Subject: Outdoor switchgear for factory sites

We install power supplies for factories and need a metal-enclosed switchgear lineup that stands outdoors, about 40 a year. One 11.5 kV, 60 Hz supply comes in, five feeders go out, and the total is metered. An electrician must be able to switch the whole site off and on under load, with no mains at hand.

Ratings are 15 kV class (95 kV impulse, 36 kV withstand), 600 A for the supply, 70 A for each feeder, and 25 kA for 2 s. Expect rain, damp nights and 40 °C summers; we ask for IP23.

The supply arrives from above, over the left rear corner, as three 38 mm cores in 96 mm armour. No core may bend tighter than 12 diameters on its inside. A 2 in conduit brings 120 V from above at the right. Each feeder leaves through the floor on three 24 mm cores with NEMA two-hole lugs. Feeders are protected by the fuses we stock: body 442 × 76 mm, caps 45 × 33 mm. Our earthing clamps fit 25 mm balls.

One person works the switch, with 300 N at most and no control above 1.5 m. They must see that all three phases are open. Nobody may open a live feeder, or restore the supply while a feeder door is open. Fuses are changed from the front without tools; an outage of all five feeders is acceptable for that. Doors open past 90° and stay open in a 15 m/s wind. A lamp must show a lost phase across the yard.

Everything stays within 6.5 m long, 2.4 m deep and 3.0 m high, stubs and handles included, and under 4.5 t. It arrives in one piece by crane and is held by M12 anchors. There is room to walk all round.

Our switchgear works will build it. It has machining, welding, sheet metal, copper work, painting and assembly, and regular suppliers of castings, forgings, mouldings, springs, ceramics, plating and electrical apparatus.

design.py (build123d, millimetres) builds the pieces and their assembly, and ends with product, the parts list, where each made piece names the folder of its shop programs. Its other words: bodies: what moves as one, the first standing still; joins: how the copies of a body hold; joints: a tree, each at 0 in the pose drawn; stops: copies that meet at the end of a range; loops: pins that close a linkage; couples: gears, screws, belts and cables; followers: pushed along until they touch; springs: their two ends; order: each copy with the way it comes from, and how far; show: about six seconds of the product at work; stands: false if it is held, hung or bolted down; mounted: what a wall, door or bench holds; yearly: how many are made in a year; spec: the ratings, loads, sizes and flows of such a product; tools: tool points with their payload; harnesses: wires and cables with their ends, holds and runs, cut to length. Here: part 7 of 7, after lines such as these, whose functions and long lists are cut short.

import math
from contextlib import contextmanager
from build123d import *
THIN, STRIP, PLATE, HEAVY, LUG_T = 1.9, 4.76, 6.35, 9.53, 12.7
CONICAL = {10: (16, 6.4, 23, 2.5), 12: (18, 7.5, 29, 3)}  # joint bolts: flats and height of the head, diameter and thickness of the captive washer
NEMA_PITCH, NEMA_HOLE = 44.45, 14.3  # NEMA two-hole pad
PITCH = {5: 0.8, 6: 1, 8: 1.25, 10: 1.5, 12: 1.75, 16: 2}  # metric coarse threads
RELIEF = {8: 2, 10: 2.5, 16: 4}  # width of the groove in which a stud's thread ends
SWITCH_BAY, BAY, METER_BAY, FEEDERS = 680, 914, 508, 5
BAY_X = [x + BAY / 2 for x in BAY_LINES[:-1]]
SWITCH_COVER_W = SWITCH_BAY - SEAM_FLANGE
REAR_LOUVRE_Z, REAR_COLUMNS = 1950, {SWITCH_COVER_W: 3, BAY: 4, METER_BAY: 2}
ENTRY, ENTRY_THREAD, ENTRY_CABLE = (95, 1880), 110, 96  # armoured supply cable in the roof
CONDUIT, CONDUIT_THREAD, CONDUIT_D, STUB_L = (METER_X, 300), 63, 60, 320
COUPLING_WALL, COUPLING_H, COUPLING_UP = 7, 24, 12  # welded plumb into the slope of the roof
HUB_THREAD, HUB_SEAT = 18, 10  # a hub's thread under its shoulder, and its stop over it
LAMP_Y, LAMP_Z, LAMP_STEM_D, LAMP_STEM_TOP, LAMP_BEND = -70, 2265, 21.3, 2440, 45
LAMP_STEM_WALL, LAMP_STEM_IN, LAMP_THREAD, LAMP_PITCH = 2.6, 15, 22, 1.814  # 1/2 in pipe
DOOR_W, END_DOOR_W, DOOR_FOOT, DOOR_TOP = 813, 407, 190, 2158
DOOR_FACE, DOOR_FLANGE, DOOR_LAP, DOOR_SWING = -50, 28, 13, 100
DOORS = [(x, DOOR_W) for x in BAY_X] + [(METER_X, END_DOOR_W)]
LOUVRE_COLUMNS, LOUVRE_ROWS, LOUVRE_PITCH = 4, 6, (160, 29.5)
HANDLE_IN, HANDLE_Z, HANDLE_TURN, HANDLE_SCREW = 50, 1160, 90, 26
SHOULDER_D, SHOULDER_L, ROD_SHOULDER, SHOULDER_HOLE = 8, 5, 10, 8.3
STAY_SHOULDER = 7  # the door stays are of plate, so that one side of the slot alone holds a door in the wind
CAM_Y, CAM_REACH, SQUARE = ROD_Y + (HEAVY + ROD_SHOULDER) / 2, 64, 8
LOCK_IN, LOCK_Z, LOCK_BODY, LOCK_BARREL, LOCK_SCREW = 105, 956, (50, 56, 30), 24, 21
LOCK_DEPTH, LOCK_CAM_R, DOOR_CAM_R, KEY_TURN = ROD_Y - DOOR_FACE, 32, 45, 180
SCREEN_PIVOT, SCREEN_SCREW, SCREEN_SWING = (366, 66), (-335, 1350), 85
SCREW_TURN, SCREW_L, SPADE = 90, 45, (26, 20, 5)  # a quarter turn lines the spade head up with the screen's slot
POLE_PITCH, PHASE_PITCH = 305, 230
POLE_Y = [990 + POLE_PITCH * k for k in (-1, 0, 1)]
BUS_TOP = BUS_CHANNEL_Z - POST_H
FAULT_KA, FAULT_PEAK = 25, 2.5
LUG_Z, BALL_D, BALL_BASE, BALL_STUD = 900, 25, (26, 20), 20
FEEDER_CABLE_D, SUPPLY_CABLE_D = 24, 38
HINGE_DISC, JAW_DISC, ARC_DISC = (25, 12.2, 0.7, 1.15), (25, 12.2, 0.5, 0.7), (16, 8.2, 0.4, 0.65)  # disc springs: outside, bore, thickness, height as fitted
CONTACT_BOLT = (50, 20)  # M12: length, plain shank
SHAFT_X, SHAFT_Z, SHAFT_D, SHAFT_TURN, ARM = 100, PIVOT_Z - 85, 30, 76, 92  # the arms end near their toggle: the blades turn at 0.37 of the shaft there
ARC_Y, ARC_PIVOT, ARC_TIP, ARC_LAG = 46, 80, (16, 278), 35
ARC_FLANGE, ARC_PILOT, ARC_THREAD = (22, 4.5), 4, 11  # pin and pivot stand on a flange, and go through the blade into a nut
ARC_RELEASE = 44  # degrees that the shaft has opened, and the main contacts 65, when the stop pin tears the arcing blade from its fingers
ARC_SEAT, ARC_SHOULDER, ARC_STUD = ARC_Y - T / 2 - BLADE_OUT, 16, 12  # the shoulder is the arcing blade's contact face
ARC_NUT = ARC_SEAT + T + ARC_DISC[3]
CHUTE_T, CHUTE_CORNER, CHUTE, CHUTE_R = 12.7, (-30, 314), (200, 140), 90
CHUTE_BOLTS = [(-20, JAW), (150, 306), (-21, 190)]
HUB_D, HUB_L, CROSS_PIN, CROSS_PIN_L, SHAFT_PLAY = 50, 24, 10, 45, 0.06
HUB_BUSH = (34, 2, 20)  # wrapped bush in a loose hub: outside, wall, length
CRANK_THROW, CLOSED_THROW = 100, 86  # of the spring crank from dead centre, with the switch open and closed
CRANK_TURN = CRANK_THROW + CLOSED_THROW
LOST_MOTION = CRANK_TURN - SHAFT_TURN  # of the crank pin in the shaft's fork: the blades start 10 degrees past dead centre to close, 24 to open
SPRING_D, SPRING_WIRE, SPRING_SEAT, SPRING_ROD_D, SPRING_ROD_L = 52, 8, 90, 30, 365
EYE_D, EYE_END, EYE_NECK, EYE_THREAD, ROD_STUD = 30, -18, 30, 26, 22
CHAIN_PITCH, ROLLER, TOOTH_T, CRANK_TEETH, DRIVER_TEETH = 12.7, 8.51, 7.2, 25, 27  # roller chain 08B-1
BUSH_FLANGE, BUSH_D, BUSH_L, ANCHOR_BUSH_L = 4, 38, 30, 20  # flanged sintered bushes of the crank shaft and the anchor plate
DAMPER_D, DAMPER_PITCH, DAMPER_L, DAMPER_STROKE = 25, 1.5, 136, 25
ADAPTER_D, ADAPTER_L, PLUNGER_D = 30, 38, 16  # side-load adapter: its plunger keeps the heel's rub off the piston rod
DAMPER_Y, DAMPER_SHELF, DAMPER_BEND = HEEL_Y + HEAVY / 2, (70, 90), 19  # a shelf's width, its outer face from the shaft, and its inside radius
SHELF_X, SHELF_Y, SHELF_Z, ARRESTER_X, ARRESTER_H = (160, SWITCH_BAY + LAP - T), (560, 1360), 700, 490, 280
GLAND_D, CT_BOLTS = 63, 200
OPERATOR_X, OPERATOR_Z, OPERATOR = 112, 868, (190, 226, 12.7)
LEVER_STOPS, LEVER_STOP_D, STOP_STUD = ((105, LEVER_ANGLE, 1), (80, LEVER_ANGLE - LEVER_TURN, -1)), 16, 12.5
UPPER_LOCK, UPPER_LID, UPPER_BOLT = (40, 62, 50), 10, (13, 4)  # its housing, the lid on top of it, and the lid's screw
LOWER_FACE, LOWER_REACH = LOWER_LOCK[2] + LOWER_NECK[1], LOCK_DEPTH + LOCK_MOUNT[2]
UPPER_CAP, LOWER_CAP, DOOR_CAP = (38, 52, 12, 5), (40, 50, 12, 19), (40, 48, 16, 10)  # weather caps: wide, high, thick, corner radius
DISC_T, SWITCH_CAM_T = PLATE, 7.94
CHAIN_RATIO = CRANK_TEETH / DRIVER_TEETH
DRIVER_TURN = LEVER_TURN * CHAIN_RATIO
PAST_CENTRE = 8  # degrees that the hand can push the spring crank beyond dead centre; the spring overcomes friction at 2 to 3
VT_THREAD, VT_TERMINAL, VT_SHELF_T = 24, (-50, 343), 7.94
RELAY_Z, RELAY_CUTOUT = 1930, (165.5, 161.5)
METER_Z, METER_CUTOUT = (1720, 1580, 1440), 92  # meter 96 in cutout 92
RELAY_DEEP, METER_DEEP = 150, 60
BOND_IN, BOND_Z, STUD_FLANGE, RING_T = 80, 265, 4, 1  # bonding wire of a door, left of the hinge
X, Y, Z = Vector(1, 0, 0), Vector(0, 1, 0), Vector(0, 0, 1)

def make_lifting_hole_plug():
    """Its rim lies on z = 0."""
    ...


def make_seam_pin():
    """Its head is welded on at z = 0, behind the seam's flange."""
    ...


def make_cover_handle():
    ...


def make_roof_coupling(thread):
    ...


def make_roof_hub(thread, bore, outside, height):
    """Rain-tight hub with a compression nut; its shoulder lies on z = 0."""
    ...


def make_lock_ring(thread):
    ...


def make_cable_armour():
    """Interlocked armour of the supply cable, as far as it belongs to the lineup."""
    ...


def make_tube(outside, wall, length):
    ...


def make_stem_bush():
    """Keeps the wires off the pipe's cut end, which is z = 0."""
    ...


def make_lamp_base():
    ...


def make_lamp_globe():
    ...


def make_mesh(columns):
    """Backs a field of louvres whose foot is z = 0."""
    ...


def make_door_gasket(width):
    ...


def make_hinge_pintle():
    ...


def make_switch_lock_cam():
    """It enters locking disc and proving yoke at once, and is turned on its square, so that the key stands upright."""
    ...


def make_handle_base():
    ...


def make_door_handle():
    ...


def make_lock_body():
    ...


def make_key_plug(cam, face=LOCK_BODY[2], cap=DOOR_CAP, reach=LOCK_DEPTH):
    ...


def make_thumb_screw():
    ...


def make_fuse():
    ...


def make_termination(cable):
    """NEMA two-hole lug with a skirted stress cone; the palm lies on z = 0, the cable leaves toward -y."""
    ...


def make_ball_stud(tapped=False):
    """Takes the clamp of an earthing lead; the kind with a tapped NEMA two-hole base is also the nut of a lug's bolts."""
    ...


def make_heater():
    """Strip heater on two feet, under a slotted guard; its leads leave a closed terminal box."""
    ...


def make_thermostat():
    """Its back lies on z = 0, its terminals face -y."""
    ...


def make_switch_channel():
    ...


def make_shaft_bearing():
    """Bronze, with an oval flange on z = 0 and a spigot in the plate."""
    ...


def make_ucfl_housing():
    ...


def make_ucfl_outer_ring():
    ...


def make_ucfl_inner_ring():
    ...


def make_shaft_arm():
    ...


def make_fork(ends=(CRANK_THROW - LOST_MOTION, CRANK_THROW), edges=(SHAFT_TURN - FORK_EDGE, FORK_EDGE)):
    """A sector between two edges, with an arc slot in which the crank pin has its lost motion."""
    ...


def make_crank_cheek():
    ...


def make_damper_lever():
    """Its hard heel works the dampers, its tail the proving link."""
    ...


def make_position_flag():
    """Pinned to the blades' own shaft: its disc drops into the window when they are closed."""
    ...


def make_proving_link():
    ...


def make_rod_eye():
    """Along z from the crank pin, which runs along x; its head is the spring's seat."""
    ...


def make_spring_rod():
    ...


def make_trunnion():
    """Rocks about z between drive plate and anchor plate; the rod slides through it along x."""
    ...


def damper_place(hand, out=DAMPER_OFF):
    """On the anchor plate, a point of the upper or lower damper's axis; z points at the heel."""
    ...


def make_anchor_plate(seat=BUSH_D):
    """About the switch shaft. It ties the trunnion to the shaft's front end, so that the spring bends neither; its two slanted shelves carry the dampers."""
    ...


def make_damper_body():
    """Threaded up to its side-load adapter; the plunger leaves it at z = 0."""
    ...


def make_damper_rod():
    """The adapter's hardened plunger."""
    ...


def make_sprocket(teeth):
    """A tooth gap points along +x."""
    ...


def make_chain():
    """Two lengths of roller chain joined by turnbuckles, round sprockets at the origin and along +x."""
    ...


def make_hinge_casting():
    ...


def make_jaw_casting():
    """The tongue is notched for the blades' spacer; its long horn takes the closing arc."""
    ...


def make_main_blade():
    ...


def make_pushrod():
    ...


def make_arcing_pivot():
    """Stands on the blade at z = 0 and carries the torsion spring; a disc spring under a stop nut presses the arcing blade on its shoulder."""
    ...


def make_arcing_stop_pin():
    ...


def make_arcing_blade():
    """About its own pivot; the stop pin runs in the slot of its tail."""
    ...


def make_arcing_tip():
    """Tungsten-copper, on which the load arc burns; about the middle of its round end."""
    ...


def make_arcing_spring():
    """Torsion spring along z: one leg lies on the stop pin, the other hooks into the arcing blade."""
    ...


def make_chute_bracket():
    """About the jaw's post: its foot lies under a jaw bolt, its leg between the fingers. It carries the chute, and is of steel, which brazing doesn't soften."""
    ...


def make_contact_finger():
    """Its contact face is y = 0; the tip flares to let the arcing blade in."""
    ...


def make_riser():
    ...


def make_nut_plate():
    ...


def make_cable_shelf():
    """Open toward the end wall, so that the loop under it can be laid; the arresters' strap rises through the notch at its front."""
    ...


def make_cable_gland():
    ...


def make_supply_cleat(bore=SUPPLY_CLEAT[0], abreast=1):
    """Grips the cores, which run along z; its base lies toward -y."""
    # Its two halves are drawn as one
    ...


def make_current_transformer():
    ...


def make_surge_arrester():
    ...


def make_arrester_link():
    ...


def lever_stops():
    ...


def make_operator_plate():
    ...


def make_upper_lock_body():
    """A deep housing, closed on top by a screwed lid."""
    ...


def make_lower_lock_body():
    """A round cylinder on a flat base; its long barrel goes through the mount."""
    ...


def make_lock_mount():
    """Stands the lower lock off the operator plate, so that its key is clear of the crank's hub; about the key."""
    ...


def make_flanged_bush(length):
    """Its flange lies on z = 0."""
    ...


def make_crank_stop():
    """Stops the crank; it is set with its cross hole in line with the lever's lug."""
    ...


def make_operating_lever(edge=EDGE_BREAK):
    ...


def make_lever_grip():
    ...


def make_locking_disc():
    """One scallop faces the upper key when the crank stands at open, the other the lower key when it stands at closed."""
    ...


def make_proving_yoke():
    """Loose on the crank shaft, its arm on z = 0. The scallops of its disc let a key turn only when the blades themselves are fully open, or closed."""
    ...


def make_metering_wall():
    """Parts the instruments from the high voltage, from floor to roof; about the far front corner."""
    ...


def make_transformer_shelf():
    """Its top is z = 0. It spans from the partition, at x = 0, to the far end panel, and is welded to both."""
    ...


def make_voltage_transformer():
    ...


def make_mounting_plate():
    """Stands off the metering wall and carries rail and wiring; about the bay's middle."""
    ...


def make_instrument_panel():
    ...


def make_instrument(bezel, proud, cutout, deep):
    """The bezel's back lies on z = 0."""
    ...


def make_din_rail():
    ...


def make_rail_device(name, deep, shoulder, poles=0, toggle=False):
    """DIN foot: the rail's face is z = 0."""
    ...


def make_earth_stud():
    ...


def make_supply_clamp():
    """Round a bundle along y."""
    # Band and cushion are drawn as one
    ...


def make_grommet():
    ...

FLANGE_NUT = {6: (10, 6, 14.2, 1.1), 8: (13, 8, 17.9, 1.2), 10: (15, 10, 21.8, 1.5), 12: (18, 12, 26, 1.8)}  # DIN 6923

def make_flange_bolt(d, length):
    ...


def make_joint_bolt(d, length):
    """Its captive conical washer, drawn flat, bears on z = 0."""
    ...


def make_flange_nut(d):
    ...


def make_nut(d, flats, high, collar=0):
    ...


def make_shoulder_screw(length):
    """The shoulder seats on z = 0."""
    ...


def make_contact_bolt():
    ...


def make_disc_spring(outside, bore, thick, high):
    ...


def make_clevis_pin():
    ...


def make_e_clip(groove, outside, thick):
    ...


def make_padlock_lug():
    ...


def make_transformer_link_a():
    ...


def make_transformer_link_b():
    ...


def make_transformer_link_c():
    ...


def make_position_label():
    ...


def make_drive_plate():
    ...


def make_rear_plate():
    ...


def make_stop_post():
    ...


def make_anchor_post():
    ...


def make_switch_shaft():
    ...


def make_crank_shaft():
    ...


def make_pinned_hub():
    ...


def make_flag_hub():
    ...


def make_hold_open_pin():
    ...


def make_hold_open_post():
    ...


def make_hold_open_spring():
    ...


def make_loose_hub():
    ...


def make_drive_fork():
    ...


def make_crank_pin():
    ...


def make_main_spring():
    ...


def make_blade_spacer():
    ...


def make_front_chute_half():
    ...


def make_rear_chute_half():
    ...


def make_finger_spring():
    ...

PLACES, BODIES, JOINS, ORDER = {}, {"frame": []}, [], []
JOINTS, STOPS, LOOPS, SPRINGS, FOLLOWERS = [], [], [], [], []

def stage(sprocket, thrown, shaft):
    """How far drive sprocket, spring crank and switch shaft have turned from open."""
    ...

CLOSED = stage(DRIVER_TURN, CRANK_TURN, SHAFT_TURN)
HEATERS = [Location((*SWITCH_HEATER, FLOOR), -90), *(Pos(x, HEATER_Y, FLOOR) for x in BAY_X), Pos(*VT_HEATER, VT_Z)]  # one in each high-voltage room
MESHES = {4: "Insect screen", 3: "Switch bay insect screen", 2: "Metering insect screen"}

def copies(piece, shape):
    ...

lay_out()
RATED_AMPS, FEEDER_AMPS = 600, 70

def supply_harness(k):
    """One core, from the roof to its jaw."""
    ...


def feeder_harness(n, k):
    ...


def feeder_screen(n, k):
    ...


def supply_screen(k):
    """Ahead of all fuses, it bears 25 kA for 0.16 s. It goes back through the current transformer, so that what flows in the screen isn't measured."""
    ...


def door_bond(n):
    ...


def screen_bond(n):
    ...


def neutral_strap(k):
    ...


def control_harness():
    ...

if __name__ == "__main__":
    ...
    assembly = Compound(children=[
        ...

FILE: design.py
        *copies("Switch channel", make_switch_channel()),  # Switch channel
        *copies("Drive plate", make_drive_plate()),  # Drive plate
        *copies("Rear plate", make_rear_plate()),  # Rear plate
        *copies("Stop post", make_stop_post()),  # Stop post
        *copies("Anchor post", make_anchor_post()),  # Anchor post
        *copies("Shaft bearing", make_shaft_bearing()),  # Shaft bearing
        *copies("Switch shaft", make_switch_shaft()),  # Switch shaft
        *copies("Crank shaft", make_crank_shaft()),  # Crank shaft
        *copies("Shaft arm", make_shaft_arm()),  # Shaft arm
        *copies("Pinned hub", make_pinned_hub()),  # Pinned hub
        *copies("Lever hub", make_pinned_hub()),  # Lever hub
        *copies("Flag hub", make_flag_hub()),  # Flag hub
        *copies("Loose hub", make_loose_hub()),  # Loose hub
        *copies("Fork", make_fork()),  # Fork
        *copies("Drive fork", make_drive_fork()),  # Drive fork
        *copies("Crank cheek", make_crank_cheek()),  # Crank cheek
        *copies("Crank pin", make_crank_pin()),  # Crank pin
        *copies("Rod eye", make_rod_eye()),  # Rod eye
        *copies("Spring rod", make_spring_rod()),  # Spring rod
        *copies("Main spring", make_main_spring()),  # Main spring
        *copies("Trunnion", make_trunnion()),  # Trunnion
        *copies("Anchor plate", make_anchor_plate()),  # Anchor plate
        *copies("Hinge casting", make_hinge_casting()),  # Hinge casting
        *copies("Jaw casting", make_jaw_casting()),  # Jaw casting
        *copies("Main blade", make_main_blade()),  # Main blade
        *copies("Blade spacer", make_blade_spacer()),  # Blade spacer
        *copies("Pushrod", make_pushrod()),  # Pushrod
        *copies("Arcing pivot", make_arcing_pivot()),  # Arcing pivot
        *copies("Arcing stop pin", make_arcing_stop_pin()),  # Arcing stop pin
        *copies("Arcing blade", make_arcing_blade()),  # Arcing blade
        *copies("Arcing tip", make_arcing_tip()),  # Arcing tip
        *copies("Arcing spring", make_arcing_spring()),  # Arcing spring
        *copies("Front chute half", make_front_chute_half()),  # Front chute half
        *copies("Rear chute half", make_rear_chute_half()),  # Rear chute half
        *copies("Chute bracket", make_chute_bracket()),  # Chute bracket
        *copies("Contact finger", make_contact_finger()),  # Contact finger
        *copies("Finger spring", make_finger_spring()),  # Finger spring
        *copies("Riser", make_riser()),  # Riser
        *copies("Nut plate", make_nut_plate()),  # Nut plate
        *copies("Cable shelf", make_cable_shelf()),  # Cable shelf
        *copies("Arrester link", make_arrester_link()),  # Arrester link
        *copies("Operator plate", make_operator_plate()),  # Operator plate
        *copies("Crank stop", make_crank_stop()),  # Crank stop
        *copies("Operating lever", make_operating_lever()),  # Operating lever
        *copies("Lever grip", make_lever_grip()),  # Lever grip
        *copies("Padlock lug", make_padlock_lug()),  # Padlock lug
        *copies("Locking disc", make_locking_disc()),  # Locking disc
        *copies("Proving yoke", make_proving_yoke()),  # Proving yoke
        *copies("Proving link", make_proving_link()),  # Proving link
        *copies("Switch lock cam", make_switch_lock_cam()),  # Switch lock cam
        *copies("Position flag", make_position_flag()),  # Position flag
        *copies("Damper lever", make_damper_lever()),  # Damper lever
        *copies("Hold-open pin", make_hold_open_pin()),  # Hold-open pin
        *copies("Hold-open post", make_hold_open_post()),  # Hold-open post
        *copies("Hold-open spring", make_hold_open_spring()),  # Hold-open spring
        *copies("Closed label", make_position_label()),  # Closed label
        *copies("Open label", make_position_label()),  # Open label
        *copies("Metering wall", make_metering_wall()),  # Metering wall
        *copies("Transformer shelf", make_transformer_shelf()),  # Transformer shelf
        *copies("Transformer link A", make_transformer_link_a()),  # Transformer link A
        *copies("Transformer link B", make_transformer_link_b()),  # Transformer link B
        *copies("Transformer link C", make_transformer_link_c()),  # Transformer link C
        *copies("Mounting plate", make_mounting_plate()),  # Mounting plate
        *copies("Instrument panel", make_instrument_panel()),  # Instrument panel
        *copies("Feeder door gasket", make_door_gasket(DOOR_W)),  # Feeder door gasket
        *copies("Metering door gasket", make_door_gasket(END_DOOR_W)),  # Metering door gasket
        *copies("Insect screen", make_mesh(LOUVRE_COLUMNS)),  # Insect screen
        *copies("Switch bay insect screen", make_mesh(REAR_COLUMNS[SWITCH_COVER_W])),  # Switch bay insect screen
        *copies("Metering insect screen", make_mesh(REAR_COLUMNS[METER_BAY])),  # Metering insect screen
        *copies("Handle base", make_handle_base()),  # Handle base
        *copies("Door handle", make_door_handle()),  # Door handle
        *copies("Lock body", make_lock_body()),  # Lock body
        *copies("Door key plug", make_key_plug(STRIP)),  # Door key plug
        *copies("Upper lock body", make_upper_lock_body()),  # Upper lock body
        *copies("Upper key plug", make_key_plug(SWITCH_CAM_T, UPPER_LOCK[2], UPPER_CAP)),  # Upper key plug
        *copies("Lock mount", make_lock_mount()),  # Lock mount
        *copies("Lower lock body", make_lower_lock_body()),  # Lower lock body
        *copies("Lower key plug", make_key_plug(SWITCH_CAM_T, LOWER_FACE, LOWER_CAP, LOWER_REACH)),  # Lower key plug
        *copies("Thumb screw", make_thumb_screw()),  # Thumb screw
        *copies("Cover handle", make_cover_handle()),  # Cover handle
        *copies("Hinge pintle", make_hinge_pintle()),  # Hinge pintle
        *copies("Seam pin", make_seam_pin()),  # Seam pin
        *copies("Armour hub", make_roof_hub(ENTRY_THREAD, ENTRY_CABLE, 146, 94)),  # Armour hub
        *copies("Armour coupling", make_roof_coupling(ENTRY_THREAD)),  # Armour coupling
        *copies("Cable armour", make_cable_armour()),  # Cable armour
        *copies("Conduit hub", make_roof_hub(CONDUIT_THREAD, CONDUIT_D, 84, 50)),  # Conduit hub
        *copies("Conduit coupling", make_roof_coupling(CONDUIT_THREAD)),  # Conduit coupling
        *copies("Conduit", make_tube(CONDUIT_D, 3.7, STUB_L)),  # Conduit
        *copies("Lamp base", make_lamp_base()),  # Lamp base
        *copies("Lamp globe", make_lamp_globe()),  # Lamp globe
        *copies("Stem bush", make_stem_bush()),  # Stem bush
        *copies("Fuse", make_fuse()),  # Fuse
        *copies("Feeder termination", make_termination(FEEDER_CABLE_D)),  # Feeder termination
        *copies("Supply termination", make_termination(SUPPLY_CABLE_D)),  # Supply termination
        *copies("Earthing ball stud", make_ball_stud()),  # Earthing ball stud
        *copies("Phase ball stud", make_ball_stud(tapped=True)),  # Phase ball stud
        *copies("Heater", make_heater()),  # Heater
        *copies("Crank sprocket", make_sprocket(CRANK_TEETH)),  # Crank sprocket
        *copies("Drive sprocket", make_sprocket(DRIVER_TEETH)),  # Drive sprocket
        *copies("Crank bush", make_flanged_bush(BUSH_L)),  # Crank bush
        *copies("Crank bearing housing", make_ucfl_housing()),  # Crank bearing housing
        *copies("Crank bearing outer ring", make_ucfl_outer_ring()),  # Crank bearing outer ring
        *copies("Crank bearing inner ring", make_ucfl_inner_ring()),  # Crank bearing inner ring
        *copies("Anchor bush", make_flanged_bush(ANCHOR_BUSH_L)),  # Anchor bush
        *copies("Damper body", make_damper_body()),  # Damper body
        *copies("Damper rod", make_damper_rod()),  # Damper rod
        *copies("Damper nut", make_nut(DAMPER_D, 32, 8)),  # Damper nut
        *copies("Hub bush", make_tube(*HUB_BUSH)),  # Hub bush
        *copies("Roller chain", make_chain()),  # Roller chain
        *copies("Cable gland", make_cable_gland()),  # Cable gland
        *copies("Gland nut", make_lock_ring(GLAND_D)),  # Gland nut
        *copies("Current transformer", make_current_transformer()),  # Current transformer
        *copies("Surge arrester", make_surge_arrester()),  # Surge arrester
        *copies("Voltage transformer", make_voltage_transformer()),  # Voltage transformer
        *copies("Alarm relay", make_instrument(177, 45, RELAY_CUTOUT, RELAY_DEEP)),  # Alarm relay
        *copies("Panel meter", make_instrument(96, 12, (METER_CUTOUT, METER_CUTOUT), METER_DEEP)),  # Panel meter
        *copies("DIN rail", make_din_rail()),  # DIN rail
        *copies("End stop", make_rail_device("End stop", 30, 20)),  # End stop
        *copies("Heater breaker", make_rail_device("Heater breaker", 68, 44, 2, toggle=True)),  # Heater breaker
        *copies("Thermostat", make_thermostat()),  # Thermostat
        *copies("Voltage breaker", make_rail_device("Voltage breaker", 68, 44, 3, toggle=True)),  # Voltage breaker
        *copies("Terminal strip", make_rail_device("Terminal strip", 42, 31.5, 20)),  # Terminal strip
        *copies("Earth stud", make_earth_stud()),  # Earth stud
        *copies("Supply cleat", make_supply_cleat()),  # Supply cleat
        *copies("Twin cleat", make_supply_cleat(SUPPLY_CABLE_D, 2)),  # Twin cleat
        *copies("Core cleat", make_supply_cleat(SUPPLY_CABLE_D)),  # Core cleat
        *copies("Grommet", make_grommet()),  # Grommet
        *copies("Supply clamp", make_supply_clamp()),  # Supply clamp
        *copies("Shoulder screw", make_shoulder_screw(SHOULDER_L)),  # Shoulder screw
        *copies("Rod screw", make_shoulder_screw(ROD_SHOULDER)),  # Rod screw
        *copies("Stay screw", make_shoulder_screw(STAY_SHOULDER)),  # Stay screw
        *copies("Cam screw", make_flange_bolt(5, 10)),  # Cam screw
        *copies("Cross pin", make_tube(CROSS_PIN, 2, CROSS_PIN_L)),  # Cross pin
        *copies("Hinge disc spring", make_disc_spring(*HINGE_DISC)),  # Hinge disc spring
        *copies("Jaw disc spring", make_disc_spring(*JAW_DISC)),  # Jaw disc spring
        *copies("Arcing disc spring", make_disc_spring(*ARC_DISC)),  # Arcing disc spring
        *copies("Contact bolt", make_contact_bolt()),  # Contact bolt
        *copies("Clevis pin", make_clevis_pin()),  # Clevis pin
        *copies("Chute screw", make_flange_bolt(5, 25)),  # Chute screw
        *copies("E-clip 8", make_e_clip(8, 16, 1)),  # E-clip 8
        *copies("Stop nut M12", make_nut(12, 18, 10.8, 3.6)),  # Stop nut M12
        *copies("Stop nut M8", make_nut(8, 13, 6.8, 2.4)),  # Stop nut M8
        *copies("Lifting hole plug", make_lifting_hole_plug()),  # Lifting hole plug
        *copies("Weld nut M10", make_nut(10, 17, 8)),  # Weld nut M10
        *copies("Flange bolt M5x10", make_flange_bolt(5, 10)),  # Flange bolt M5x10

        *copies("Flange bolt M6x12", make_flange_bolt(6, 12)),  # Flange bolt M6x12
        *copies("Flange bolt M6x25", make_flange_bolt(6, 25)),  # Flange bolt M6x25
        *copies("Flange bolt M6x45", make_flange_bolt(6, 45)),  # Flange bolt M6x45
        *copies("Flange bolt M8x16", make_flange_bolt(8, 16)),  # Flange bolt M8x16
        *copies("Flange bolt M8x20", make_flange_bolt(8, 20)),  # Flange bolt M8x20
        *copies("Flange bolt M10x20", make_flange_bolt(10, 20)),  # Flange bolt M10x20
        *copies("Flange bolt M10x30", make_flange_bolt(10, 30)),  # Flange bolt M10x30
        *copies("Flange bolt M10x50", make_flange_bolt(10, 50)),  # Flange bolt M10x50
        *copies("Flange bolt M12x25", make_flange_bolt(12, 25)),  # Flange bolt M12x25
        *copies("Flange bolt M12x40", make_flange_bolt(12, 40)),  # Flange bolt M12x40
        *copies("Joint bolt M10x30", make_joint_bolt(10, 30)),  # Joint bolt M10x30
        *copies("Joint bolt M10x40", make_joint_bolt(10, 40)),  # Joint bolt M10x40
        *copies("Joint bolt M12x35", make_joint_bolt(12, 35)),  # Joint bolt M12x35
        *copies("Joint bolt M12x40", make_joint_bolt(12, 40)),  # Joint bolt M12x40
        *copies("Flange nut M6", make_flange_nut(6)),  # Flange nut M6
        *copies("Flange nut M8", make_flange_nut(8)),  # Flange nut M8
        *copies("Flange nut M10", make_flange_nut(10)),  # Flange nut M10
        *copies("Flange nut M12", make_flange_nut(12)),  # Flange nut M12
    ])

# ================================================================ product
STEEL, STRONG, TURNED, STAINLESS = "mild steel S235", "structural steel S355", "free-cutting steel 11SMnPb30", "stainless steel 304"
COPPER, GPO, RUBBER, SIGN_SHEET = "copper ETP", "GPO-3 laminate", "rubber CR", "aluminium 5052-H32"
CONTACT = "brass CC754S"
PAINT, SIGNAL, ZINC, TIN, SILVER = "#9b9ea0 paint", "#d8505a paint", "zinc steel", "tin-plated copper", "silver"
RED, BLACK, SMOKED = "#9c2f27 plastic", "black rubber", "#34343a clear"
DAMPER = "hydraulic shock absorber M25 x 1.5, stroke 25, 136 J, with return spring and side-load adapter"
UCFL = "oval flanged bearing unit UCFL206, shaft 30, bolts 117 apart"
HANDLE, KEY_LOCK, LAMP = "padlocking quarter-turn L-handle for three-point latch", "trapped-key interlock, cam type, 180 degrees", "alarm beacon, LED, 120 V 8 W, pipe mount"
DEEP_LOCK, LONG_LOCK = f"{KEY_LOCK}, deep housing", f"{KEY_LOCK}, flat base and long barrel"


def thread(d, start, end, spot=(0, 0), male=True, pitch=None):
    """Between two points, or along z at a spot."""
    ends = [p if isinstance(p, tuple) else (*spot, p) for p in (start, end)]
    return {"male": male, "d": d, "pitch": pitch or PITCH[d], "from": ends[0], "to": ends[1]}


def made(folder, material, finish, **more):
    return {"folder": folder, "material": material, "finish": finish, **more}


def bought(name, material, finish, grams, threads=None):
    return {"bought": name, "material": material, "finish": finish, "grams": grams, **({"threads": threads} if threads else {})}


def bolt_sizes(kind):
    return [tuple(map(int, name.partition(" M")[2].split("x"))) for name in PLACES if name.startswith(kind)]


def bolt_grams(d, length):
    return round(0.0135 * d ** 3 + 0.0055 * d * d * length, 1)


def bought_bolt(d, length):
    return bought(f"hex flange bolt M{d} x {length}, class 8.8, zinc plated, DIN 6921", "steel, class 8.8", ZINC, bolt_grams(d, length), [thread(d, -PITCH[d], -length)])


def bought_joint_bolt(d, length):
    return bought(f"hex bolt M{d} x {length} with captive conical spring washer, class 8.8, zinc plated, DIN 6900-5", "steel, class 8.8", ZINC,
                  bolt_grams(d, length + d), [thread(d, 0, CONICAL[d][3] - length)])


def bought_nut(d):
    return bought(f"serrated flange nut M{d}, class 8, zinc plated, DIN 6923", "steel, class 8", ZINC, round(0.013 * d ** 3, 1), [thread(d, 0, d, male=False)])


def plug_thread(length):
    return [thread(5, -length, 14 - length, male=False)]


def lagging(angle):
    return {f"arcing blade {p}": angle for p in "ABC"}


FAULT_FORCE = round(0.2 * (FAULT_PEAK * FAULT_KA) ** 2 * BAY / POLE_PITCH, -1)  # N on each post of the bus
LOCK_THREADS = [thread(6, 0, 14, (0, s * LOCK_SCREW), False) for s in (-1, 1)]
BLADE_THREAD = thread(8, -ARC_PILOT - RELIEF[8], -ARC_PILOT - ARC_THREAD)
FEEDER_NUMBERS = range(1, FEEDERS + 1)

product = {
    "name": "Metal-enclosed medium voltage switchgear lineup",
    "yearly": 40,
    "pieces": {
        "Front base rail": made("front_base_rail", STEEL, PAINT),
        "Rear base rail": made("rear_base_rail", STEEL, PAINT),
        "Near base end": made("near_base_end", STEEL, PAINT),
        "Far base end": made("far_base_end", STEEL, PAINT),
        "Base cross member": made("base_cross_member", STEEL, PAINT),
        "Earth pad": made("earth_pad", COPPER, TIN),
        "Switch bay floor": made("switch_bay_floor", STEEL, PAINT),
        "Feeder floor": made("feeder_floor", STEEL, PAINT),
        "Metering floor": made("metering_floor", STEEL, PAINT),
        "Wireway": made("wireway", STEEL, PAINT),
        "Wireway lid": made("wireway_lid", STEEL, PAINT),
        "Entrance partition": made("entrance_partition", STEEL, PAINT),
        "Drive hatch": made("drive_hatch", STEEL, PAINT),
        "Drive wall": made("drive_wall", STEEL, PAINT),
        "Partition": made("partition", STEEL, PAINT),
        "Support channel": made("support_channel", STEEL, PAINT),
        "Cleat rail": made("cleat_rail", STEEL, PAINT),
        "Bus channel": made("bus_channel", STEEL, PAINT),
        "Eave angle": made("eave_angle", STEEL, PAINT),
        "Wall post": made("wall_post", STEEL, PAINT),
        "Switch bay front": made("switch_bay_front", STEEL, PAINT),
        "End panel": made("end_panel", STEEL, PAINT),
        "Far corner panel": made("far_corner_panel", STEEL, PAINT),
        "Far end panel": made("far_end_panel", STEEL, PAINT),
        "Mullion": made("mullion", STEEL, PAINT),
        "Sill": made("sill", STEEL, PAINT),
        "Far sill": made("far_sill", STEEL, PAINT),
        "Header": made("header", STEEL, PAINT),
        "Far header": made("far_header", STEEL, PAINT),
        "Rain hood": made("rain_hood", STEEL, PAINT),
        "Far rain hood": made("far_rain_hood", STEEL, PAINT),
        "Switch bay cover": made("switch_bay_cover", STEEL, PAINT),
        "Feeder cover": made("feeder_cover", STEEL, PAINT),
        "Metering cover": made("metering_cover", STEEL, PAINT),
        "End cover": made("end_cover", STEEL, PAINT),
        "End cover gasket": made("end_cover_gasket", RUBBER, BLACK),
        "Near front roof": made("near_front_roof", STEEL, PAINT),
        "Near rear roof": made("near_rear_roof", STEEL, PAINT),
        "Far front roof": made("far_front_roof", STEEL, PAINT),
        "Far rear roof": made("far_rear_roof", STEEL, PAINT),
        "Gable": made("gable", STEEL, PAINT),
        "Roof cap": made("roof_cap", STEEL, PAINT),
        "Seam gutter": made("seam_gutter", STEEL, PAINT),
        "Rafter": made("rafter", STEEL, PAINT),
        "Lifting rafter": made("lifting_rafter", STEEL, PAINT),
        "Lamp stem": made("lamp_stem", STEEL, PAINT, threads=[thread(LAMP_STEM_D, LAMP_STEM_TOP - LAMP_Z, LAMP_STEM_TOP - LAMP_Z - LAMP_THREAD, (0, LAMP_Y), pitch=LAMP_PITCH)]),
        "Barrier lug": made("barrier_lug", STEEL, PAINT),
        "Anchor lug": made("anchor_lug", STEEL, PAINT),
        "Loop plate": made("loop_plate", STEEL, PAINT),
        "Corner post": made("corner_post", STEEL, PAINT),
        "End rail": made("end_rail", STEEL, PAINT),
        "Earth lug": made("earth_lug", STEEL, PAINT),
        "Screen hinge bracket": made("screen_hinge_bracket", STEEL, PAINT),
        "Screen foot bracket": made("screen_foot_bracket", STEEL, PAINT),
        "Screen catch": made("screen_catch", STEEL, PAINT),
        "Stay post": made("stay_post", STRONG, PAINT),
        "Latch keeper": made("latch_keeper", STEEL, PAINT),
        "Door hinge lug": made("door_hinge_lug", STAINLESS, PAINT),
        "Feeder door": made("feeder_door", STEEL, PAINT),
        "Metering door": made("metering_door", STEEL, PAINT),
        "Rod guide": made("rod_guide", STEEL, PAINT),
        "Pawl guide": made("pawl_guide", STEEL, PAINT),
        "Stay bracket": made("stay_bracket", STEEL, PAINT),
        "Spare fuse box": made("spare_fuse_box", STEEL, PAINT),
        "Feeder door stay": made("feeder_door_stay", STEEL, ZINC),
        "Metering door stay": made("metering_door_stay", STEEL, ZINC),
        "Latch cam": made("latch_cam", STEEL, ZINC),
        "Upper latch rod": made("upper_latch_rod", STEEL, ZINC),
        "Lower latch rod": made("lower_latch_rod", STEEL, ZINC),
        "Lock cam": made("lock_cam", STEEL, ZINC),
        "Door pawl": made("door_pawl", STEEL, ZINC),
        "Screen": made("screen", STEEL, PAINT),
        "Switch window": made("switch_window", "PC", SMOKED),
        "Feeder window": made("feeder_window", "PC", SMOKED),
        "Metering window": made("metering_window", "PC", "clear"),
        "Switch window gasket": made("switch_window_gasket", "foam", BLACK),
        "Feeder window gasket": made("feeder_window_gasket", "foam", BLACK),
        "Metering window gasket": made("metering_window_gasket", "foam", BLACK),
        "Switch window retainer": made("switch_window_retainer", STEEL, PAINT),
        "Feeder window retainer": made("feeder_window_retainer", STEEL, PAINT),
        "Metering window retainer": made("metering_window_retainer", STEEL, PAINT),
        "Danger sign": made("danger_sign", SIGN_SHEET, "white paint"),
        "Name plate": made("name_plate", SIGN_SHEET, "aluminium"),
        "Notice plate": made("notice_plate", SIGN_SHEET, "white paint"),
        "Data plate": made("data_plate", SIGN_SHEET, "aluminium"),
        "Post insulator": made("post_insulator", "porcelain", "#5a2a1c glaze"),
        "Foot insert": made("foot_insert", TURNED, ZINC),
        "Cap insert": made("cap_insert", TURNED, ZINC),
        "Incoming bar A": made("incoming_bar_a", COPPER, TIN),
        "Incoming bar B": made("incoming_bar_b", COPPER, TIN),
        "Incoming bar C": made("incoming_bar_c", COPPER, TIN),
        "Bus bar": made("bus_bar", COPPER, TIN),
        "Bus barrier": made("bus_barrier", GPO, RED),
        "Dropper A": made("dropper_a", COPPER, TIN),
        "Dropper B": made("dropper_b", COPPER, TIN),
        "Dropper C": made("dropper_c", COPPER, TIN),
        "Cable pad": made("cable_pad", COPPER, TIN),
        "Fuse clip": made("fuse_clip", "phosphor bronze", SILVER),
        "Fuse barrier": made("fuse_barrier", GPO, RED),
        "Switch barrier": made("switch_barrier", "PC", "clear"),
        "Barrier bracket": made("barrier_bracket", STEEL, PAINT),
        "Switch barrier comb": made("switch_barrier_comb", STEEL, PAINT),
        "Cable cleat": made("cable_cleat", GPO, RED),
        "Gland plate": made("gland_plate", GPO, RED),
        "Earth bar": made("earth_bar", COPPER, "copper"),
        "Near earth link": made("near_earth_link", COPPER, TIN),
        "Far earth link": made("far_earth_link", COPPER, TIN),
        "Arrester earth strap": made("arrester_earth_strap", COPPER, TIN),
        "Switch channel": made("switch_channel", STEEL, PAINT),
        "Drive plate": made("drive_plate", STEEL, PAINT),
        "Rear plate": made("rear_plate", STEEL, PAINT),
        "Stop post": made("stop_post", STRONG, PAINT),
        "Anchor post": made("anchor_post", STEEL, PAINT),
        "Shaft bearing": made("shaft_bearing", "bronze CuSn12", "bronze"),
        "Switch shaft": made("switch_shaft", STRONG, ZINC),
        "Crank shaft": made("crank_shaft", STRONG, ZINC),
        "Shaft arm": made("shaft_arm", STRONG, ZINC),
        "Pinned hub": made("pinned_hub", STRONG, ZINC),
        "Lever hub": made("painted_hub", STRONG, PAINT),
        "Flag hub": made("flag_hub", STRONG, SIGNAL),
        "Loose hub": made("loose_hub", STRONG, ZINC),
        "Fork": made("fork", STRONG, ZINC),
        "Drive fork": made("drive_fork", STRONG, ZINC),
        "Crank cheek": made("crank_cheek", STRONG, ZINC),
        "Crank pin": made("crank_pin", "alloy steel 42CrMo4", "blackened steel"),
        "Rod eye": made("rod_eye", "steel C45", ZINC, threads=[thread(16, SPRING_SEAT, SPRING_SEAT - EYE_THREAD, male=False)]),
        "Spring rod": made("spring_rod", "steel C45", ZINC, threads=[thread(16, -RELIEF[16], -ROD_STUD)]),
        "Main spring": made("main_spring", "spring steel", "blackened steel"),
        "Trunnion": made("trunnion", "steel C45", ZINC),
        "Anchor plate": made("anchor_plate", STRONG, ZINC, threads=[thread(DAMPER_D, *(tuple(damper_place(s, DAMPER_SHELF[1] - t).position) for t in (0, HEAVY)),
                                                                           male=False, pitch=DAMPER_PITCH) for s in (-1, 1)]),
        "Hinge casting": made("hinge_casting", CONTACT, SILVER),
        "Jaw casting": made("jaw_casting", CONTACT, SILVER),
        "Main blade": made("main_blade", COPPER, SILVER),
        "Blade spacer": made("blade_spacer", "brass C360", "brass"),
        "Pushrod": made("pushrod", "G10 laminate", "#a9b070 plastic"),
        "Arcing pivot": made("arcing_pivot", "brass C360", SILVER, threads=[BLADE_THREAD, thread(8, ARC_NUT + RELIEF[8], ARC_NUT + ARC_STUD)]),
        "Arcing stop pin": made("arcing_stop_pin", "stainless steel 17-4PH", "stainless steel", threads=[BLADE_THREAD]),
        "Arcing blade": made("arcing_blade", "phosphor bronze", SILVER),
        "Arcing tip": made("arcing_tip", "tungsten-copper contact", "#8a7468 metal"),
        "Arcing spring": made("arcing_spring", "stainless spring steel 301", "stainless steel"),
        "Front chute half": made("front_chute_half", GPO, "#e6e0cc plastic", threads=[thread(5, (u, 0, w), (u, CHUTE_T, w), male=False) for u, w in CHUTE_BOLTS]),
        "Rear chute half": made("rear_chute_half", GPO, "#e6e0cc plastic"),
        "Chute bracket": made("chute_bracket", STRONG, "nickel"),
        "Contact finger": made("contact_finger", "phosphor bronze", SILVER),
        "Finger spring": made("finger_spring", "stainless spring steel 301", "stainless steel"),
        "Riser": made("riser", COPPER, TIN),
        "Nut plate": made("nut_plate", STRONG, ZINC),
        "Cable shelf": made("cable_shelf", STEEL, PAINT),
        "Arrester link": made("arrester_link", COPPER, TIN),
        "Operator plate": made("operator_plate", "aluminium 6061-T6", PAINT, threads=[thread(10, (x, 0, z), (x, -OPERATOR[2], z), male=False) for x, z in lever_stops()]),
        "Lock mount": made("lock_mount", STEEL, "#585a52 paint"),
        "Crank stop": made("crank_stop", TURNED, ZINC, threads=[thread(10, -RELIEF[10], -STOP_STUD)]),
        "Operating lever": made("operating_lever", STRONG, PAINT),
        "Lever grip": made("lever_grip", STEEL, PAINT),
        "Padlock lug": made("padlock_lug", STEEL, PAINT),
        "Locking disc": made("locking_disc", STEEL, ZINC),
        "Proving yoke": made("proving_yoke", STEEL, ZINC),
        "Proving link": made("proving_link", STEEL, ZINC),
        "Switch lock cam": made("switch_lock_cam", STEEL, ZINC),
        "Position flag": made("position_flag", STEEL, SIGNAL),
        "Damper lever": made("damper_lever", "wear steel 450 HB", SIGNAL),
        "Hold-open pin": made("hold_open_pin", STRONG, SIGNAL),
        "Hold-open post": made("hold_open_post", STRONG, PAINT),
        "Hold-open spring": made("hold_open_spring", "spring steel", "blackened steel"),
        "Closed label": made("position_label", SIGN_SHEET, SIGNAL),
        "Open label": made("position_label", SIGN_SHEET, "#4f8a68 paint"),
        "Metering wall": made("metering_wall", STEEL, PAINT),
        "Transformer shelf": made("transformer_shelf", STEEL, PAINT),
        "Transformer link A": made("transformer_link_a", COPPER, TIN),
        "Transformer link B": made("transformer_link_b", COPPER, TIN),
        "Transformer link C": made("transformer_link_c", COPPER, TIN),
        "Mounting plate": made("mounting_plate", STEEL, PAINT),
        "Instrument panel": made("instrument_panel", STEEL, PAINT),
        "Feeder door gasket": bought("self-adhesive neoprene sponge strip 14 x 9.5, 5.5 m", "foam", BLACK, 130),
        "Metering door gasket": bought("self-adhesive neoprene sponge strip 14 x 9.5, 4.7 m", "foam", BLACK, 110),
        **{name: bought(f"stainless insect mesh in a crimped rim, 1.2 mm openings, for {n} columns of louvres", STAINLESS, "dark grey steel", 40 + 65 * n) for n, name in MESHES.items()},
        "Handle base": bought(HANDLE, "zinc", "chrome", 260, [thread(6, 0, 10.5, (0, s * HANDLE_SCREW), False) for s in (-1, 1)]),
        "Door handle": bought(HANDLE, "zinc", "chrome", 380, [thread(5, DOOR_FACE - CAM_Y - PLATE, DOOR_FACE - CAM_Y - PLATE + 14, male=False)]),
        "Lock body": bought(KEY_LOCK, "brass", "#8d8672 nickel", 780, LOCK_THREADS),
        "Door key plug": bought(KEY_LOCK, "brass", "chrome", 220, plug_thread(LOCK_DEPTH + STRIP)),
        "Upper lock body": bought(DEEP_LOCK, "brass", "#5e5240 paint", 900, LOCK_THREADS),
        "Upper key plug": bought(DEEP_LOCK, "brass", "#b8392c plastic", 220, plug_thread(LOCK_DEPTH + SWITCH_CAM_T)),
        "Lower lock body": bought(LONG_LOCK, "brass", "#a39d88 nickel", 740, LOCK_THREADS),
        "Lower key plug": bought(LONG_LOCK, "brass", "#b8392c plastic", 240, plug_thread(LOWER_REACH + SWITCH_CAM_T)),
        "Thumb screw": bought(f"spade-head thumb screw M8 x {SCREW_L}", "steel", ZINC, 36, [thread(8, -4, -SCREW_L)]),
        "Cover handle": bought("weld-on pull handle, 12 mm bar, 300 between the feet", STEEL, PAINT, 335),
        "Hinge pintle": bought("weld-on hinge pintle, 10 mm pin", STAINLESS, PAINT, 85),
        "Seam pin": bought("projection weld pin 12 x 25, head 24", STEEL, PAINT, 29),
        "Armour hub": bought("armoured cable gland M110 x 2", "aluminium", "dark grey steel", 1800, [thread(ENTRY_THREAD, 0, -HUB_THREAD, pitch=2)]),
        "Armour coupling": bought("weld-in half coupling M110 x 2", STEEL, PAINT, 480, [thread(ENTRY_THREAD, 0, COUPLING_H, male=False, pitch=2)]),
        "Cable armour": bought("interlocked aluminium cable armour, 96 mm", "aluminium", "aluminium", 460),
        "Conduit hub": bought("rain-tight conduit hub M63 x 1.5", "zinc", ZINC, 520, [thread(CONDUIT_THREAD, 0, -HUB_THREAD, pitch=1.5), thread(CONDUIT_D, HUB_SEAT, HUB_SEAT + 24, male=False, pitch=2.2)]),
        "Conduit coupling": bought("weld-in half coupling M63 x 1.5", STEEL, PAINT, 290, [thread(CONDUIT_THREAD, 0, COUPLING_H, male=False, pitch=1.5)]),
        "Conduit": bought("rigid steel conduit nipple, 2 in", "steel", ZINC, 1600, [thread(CONDUIT_D, 0, 24, pitch=2.2)]),
        "Lamp base": bought(LAMP, "aluminium", "black paint", 250, [thread(LAMP_STEM_D, -20, 0, male=False, pitch=1.814), thread(40, 46, 56, pitch=2)]),
        "Lamp globe": bought("opal globe for the alarm beacon", "PC", "white plastic", 110, [thread(40, 46, 56, male=False, pitch=2)]),
        "Stem bush": bought("push-in insulating bushing for 1/2 in pipe", "PA6", "black plastic", 2),
        "Fuse": bought("HV fuse 442, current-limiting, 17.5 kV 100 A 50 kA, with striker", "porcelain", "#d9d6c8 glaze", 4300),
        "Feeder termination": bought("15 kV cold-shrink termination with NEMA two-hole shear-bolt lug, 50 mm2", "copper", "#8b9096 plastic", 520),
        "Supply termination": bought("15 kV cold-shrink termination with NEMA two-hole shear-bolt lug, 380 mm2", "copper", "#8b9096 plastic", 800),
        "Earthing ball stud": bought("earthing ball stud 25 mm, M12", "copper", "copper", 130, [thread(12, 0, -BALL_STUD)]),
        "Phase ball stud": bought("earthing ball stud 25 mm on a NEMA two-hole base, tapped M12", "copper", "copper", 350, [thread(12, 0, BALL_BASE[1], (0, s * NEMA_PITCH / 2), False) for s in (-1, 1)]),
        "Heater": bought("strip heater 120 V 66 W with touch guard, closed through-wiring terminal box and thermal cut-out", "aluminium", "aluminium", 520),
        "Crank sprocket": bought("weld-on plate sprocket 08B-1, 25 teeth", STEEL, "steel", 400),
        "Drive sprocket": bought("weld-on plate sprocket 08B-1, 27 teeth", STEEL, "steel", 480),
        "Crank bush": bought("flanged sintered bush 30 x 38 x 30, flange 46 x 4", "bronze", "bronze", 100),
        "Crank bearing housing": bought(UCFL, "cast iron", "green paint", 620),
        "Crank bearing outer ring": bought(UCFL, "bearing steel 100Cr6 with rubber seals", "bright steel", 170),
        "Crank bearing inner ring": bought(UCFL, "bearing steel 100Cr6", "bright steel", 140),
        "Anchor bush": bought("flanged sintered bush 30 x 38 x 20, flange 46 x 4", "bronze", "bronze", 70),
        "Damper body": bought(DAMPER, "steel", "blackened steel", 360, [thread(DAMPER_D, -ADAPTER_L, -DAMPER_L, pitch=DAMPER_PITCH)]),
        "Damper rod": bought(DAMPER, "steel", "stainless steel", 80),
        "Damper nut": bought("lock nut M25 x 1.5", "steel", "blackened steel", 25, [thread(DAMPER_D, 0, 8, male=False, pitch=DAMPER_PITCH)]),
        "Hub bush": bought("wrapped composite bush 30 x 34 x 20", "mild steel strip with sintered bronze and PTFE lining", "tin-plated steel", 30),
        "Roller chain": bought("roller chain 08B-1 with two turnbuckles and lock nuts", "steel", "blackened steel", 1550),
        "Cable gland": bought("cable gland M63 x 1.5, with strain relief", "brass", "#8d8672 nickel", 420, [thread(GLAND_D, 0, -12, pitch=1.5)]),
        "Gland nut": bought("gland lock nut M63 x 1.5", "brass", "#8d8672 nickel", 70, [thread(GLAND_D, 0, 6, male=False, pitch=1.5)]),
        "Current transformer": bought("ring current transformer 600/5 A, 15 VA, window 84", "cast epoxy", "black plastic", 3800),
        "Surge arrester": bought("metal-oxide surge arrester 12 kV 10 kA", "cast epoxy", "#7d8790 plastic", 2400, [thread(12, 0, 26, male=False), thread(12, ARRESTER_H, ARRESTER_H - 26, male=False)]),
        "Voltage transformer": bought("fused voltage transformer 6640/120 V, 15 kV class, 100 VA", "cast epoxy", "#7a3524 plastic", 27000,
                                      [thread(10, *((VT_TERMINAL[0] + u, 0, VT_TERMINAL[1]) for u in (0, VT_THREAD)), male=False)]),
        "Alarm relay": bought("protection relay 4U, phase loss and unbalance, 120 V 15 W", "PC V0", "dark grey plastic", 3000),
        "Panel meter": bought("power analyser 96 x 96, 120 V 5 W", "PC V0", "black plastic", 303),
        "DIN rail": bought("DIN rail 35 x 7.5", "steel", ZINC, 110),
        "End stop": bought("rail end clamp", "PA6 V0", "grey plastic", 10),
        "Heater breaker": bought("circuit breaker 2-pole C6 240 V", "PA6-GF30 V0", "light grey plastic", 136),
        "Thermostat": bought("screw-on enclosure thermostat 0 to 60 C, opens when warm, 120 V 15 A", "PA6 V0", "light grey plastic", 60),
        "Voltage breaker": bought("circuit breaker 3-pole C2 400 V", "PA6-GF30 V0", "light grey plastic", 203),
        "Terminal strip": bought("rail terminals 4 mm2 32 A, block of 20, with earth terminals, plug-in bridges and shorting links", "PA6-GF30 V0", "grey plastic", 174),
        "Earth stud": bought("flanged earthing weld stud M6 x 12", STEEL, "copper", 9, [thread(6, STUD_FLANGE, STUD_FLANGE + 12)]),
        "Supply cleat": bought("trefoil cable cleat for three 38 mm cores, IEC 61914, 63 kA peak at 300 mm, one M10 screw", "aluminium", "aluminium", 350),
        "Twin cleat": bought("twin cable cleat for two 38 mm cores, IEC 61914, 63 kA peak at 300 mm, one M10 screw", "aluminium", "aluminium", 340),
        "Core cleat": bought("single cable cleat for a 38 mm core, IEC 61914, one M10 screw", "aluminium", "aluminium", 220),
        "Grommet": bought("rubber grommet for a 40 mm hole, 3 mm panel", "rubber", BLACK, 8),
        "Supply clamp": bought("cushioned cable clamp for an 8 mm bundle, one M5 screw", "steel", ZINC, 7),
        "Shoulder screw": bought("shoulder screw 8 x 5, M6, with thread lock patch", "steel", "blackened steel", 9, [thread(6, 0, -8)]),
        "Rod screw": bought("shoulder screw 8 x 10, M6, with thread lock patch", "steel", "blackened steel", 11, [thread(6, 0, -8)]),
        "Stay screw": bought("shoulder screw 8 x 7, M6, with thread lock patch", "steel", "blackened steel", 10, [thread(6, 0, -8)]),
        "Cam screw": bought("hex flange bolt M5 x 10, class 8.8, zinc plated, DIN 6921, with thread lock patch", "steel, class 8.8", ZINC, bolt_grams(5, 10), [thread(5, -PITCH[5], -10)]),
        "Cross pin": bought("slotted spring pin ISO 8752 10 x 45, heavy duty", "spring steel", "blackened steel", 17),
        "Hinge disc spring": bought("Belleville washer 25 x 12.2 x 0.7, free 1.6, drawn squeezed to 1.15 at 515 N", "spring steel", "dark grey steel", 2.6),
        "Jaw disc spring": bought("Belleville washer 25 x 12.2 x 0.5, free 1.15, drawn squeezed to 0.7 at 155 N", "spring steel", "dark grey steel", 1.5),
        "Arcing disc spring": bought("Belleville washer 16 x 8.2 x 0.4, free 0.9, drawn squeezed to 0.65 at 130 N", "spring steel", "dark grey steel", 0.5),
        "Contact bolt": bought("hex bolt M12 x 50 with plain shank, class 8.8, zinc plated, ISO 4014", "steel, class 8.8", ZINC, 58, [thread(12, -CONTACT_BOLT[1], -CONTACT_BOLT[0])]),
        "Clevis pin": bought("grooved clevis pin 10 x 27, zinc-plated", "steel", ZINC, 24),
        "Chute screw": bought("glass-filled nylon hex flange screw M5 x 25", "PA6-GF30", "white plastic", 1, [thread(5, -PITCH[5], -25)]),
        "E-clip 8": {"bought": "DIN6799 8"},
        "Stop nut M12": {"bought": "ISO7040 M12"},
        "Stop nut M8": {"bought": "ISO7040 M8"},
        "Lifting hole plug": bought("push-in plug for a 52 mm hole", "PA6", "black plastic", 10),
        "Weld nut M10": bought("weld nut M10, DIN 929", STEEL, PAINT, 10, [thread(10, 0, 8, male=False)]),
        **{f"Flange bolt M{d}x{length}": bought_bolt(d, length) for d, length in bolt_sizes("Flange bolt")},
        **{f"Joint bolt M{d}x{length}": bought_joint_bolt(d, length) for d, length in bolt_sizes("Joint bolt")},
        **{f"Flange nut M{d}": bought_nut(d) for d in FLANGE_NUT},
    },
    "bodies": BODIES,
    "joins": JOINS,
    "joints": JOINTS,
    "stops": STOPS,
    "loops": LOOPS,
    "springs": SPRINGS,
    "followers": FOLLOWERS,
    "couples": [{"follows": "drive sprocket", "drive": "crank", "ratio": CHAIN_RATIO, "between": ["Drive sprocket-1", "Crank sprocket-1"], "belt": "Roller chain-1"}],
    "harnesses": [*map(supply_harness, range(3)), *(feeder_harness(n, k) for n in range(FEEDERS) for k in range(3)), *map(supply_screen, range(3)),
                  *(feeder_screen(n, k) for n in range(FEEDERS) for k in range(3)), control_harness(),
                  *(door_bond(n + 1) for n in range(len(DOORS))), *map(screen_bond, FEEDER_NUMBERS), *map(neutral_strap, range(3))],
    "order": ORDER,
    "stands": False,  # anchored to the floor
    "mounted": ["Front base rail-1", "Rear base rail-1"],
    "show": [{"move": {"open key": KEY_TURN}, "seconds": 0.3},
             {"move": stage(DRIVER_TURN, CRANK_THROW + PAST_CENTRE, 0), "seconds": 0.9},  # the crank, pulled down, charges the spring
             {"move": stage(DRIVER_TURN, LOST_MOTION, 0), "seconds": 0.05},
             {"move": CLOSED, "seconds": 0.25},  # the spring throws the blades shut
             {"move": {"closed key": KEY_TURN}, "seconds": 0.3},
             {"move": {"closed key": 0}, "seconds": 0.3},
             {"move": stage(CLOSED_THROW + PAST_CENTRE, CRANK_TURN, SHAFT_TURN), "seconds": 0.15},
             {"move": stage(0, CRANK_THROW - PAST_CENTRE, SHAFT_TURN), "seconds": 0.8},  # raised, it charges the spring again
             {"move": stage(0, SHAFT_TURN, SHAFT_TURN), "seconds": 0.05},
             {"move": {**stage(0, SHAFT_TURN - ARC_RELEASE, SHAFT_TURN - ARC_RELEASE), **lagging(ARC_LAG)}, "seconds": 0.25},  # the main blades part, the fingers still hold the arcing blades
             {"move": {**stage(0, 0, 0), **lagging(0)}, "seconds": 0.15},  # all fly open, onto the damper
             {"move": {"open key": 0}, "seconds": 0.3},
             {"move": {f"door key {n}": KEY_TURN for n in FEEDER_NUMBERS}, "seconds": 0.4},
             {"move": {f"handle {n + 1}": HANDLE_TURN for n in range(len(DOORS))}, "seconds": 0.6},
             {"move": {f"door {n + 1}": DOOR_SWING for n in range(len(DOORS))}, "seconds": 1.6},
             {"move": {"panel screw": SCREW_TURN, **{f"screen screw {n}": SCREW_TURN for n in FEEDER_NUMBERS}}, "seconds": 0.4},
             {"move": {"instrument panel": SCREEN_SWING, **{f"screen {n}": SCREEN_SWING for n in FEEDER_NUMBERS}}, "seconds": 1.2}],
    "spec": {"grams": 3400000,
             "volts": 15000, "amps": RATED_AMPS, "hz": 60, "ka": FAULT_KA, "bil_kv": 95, "watts_lost": 2200, "cooling": "AN", "ip": "IP23",
             "hot": {f"Heater-{k + 1}": 120 for k in range(len(HEATERS))},
             "loads": [{"joint": "crank", "newtons": 267}, {"on": "Bus bar-2", "newtons": FAULT_FORCE, "way": Y, "at": (BAY_X[0], POLE_Y[1], BUS_TOP)}],
             "mates": [["Fuse clip-1", "HV clips 442", PLACES["Fuse"][0].position, Z],
                       ["Fuse-1", "HV fuse 442"], ["Cable pad-1", "NEMA pad 2"], ["Jaw casting-1", "NEMA pad 2"],
                       ["Earth pad-1", "NEMA pad 2"], ["DIN rail-1", "DIN rail"], ["Instrument panel-1", "cutout 96"],
                       ["Cable shelf-1", "gland hole M63", PLACES["Cable gland"][0].position, Z]],
             "swap": {"pull": [0, -1, 0], "grip": "Fuse-1", "release": "door 1", "live": False, "tools": False}},  # the screen behind the door is opened too
}
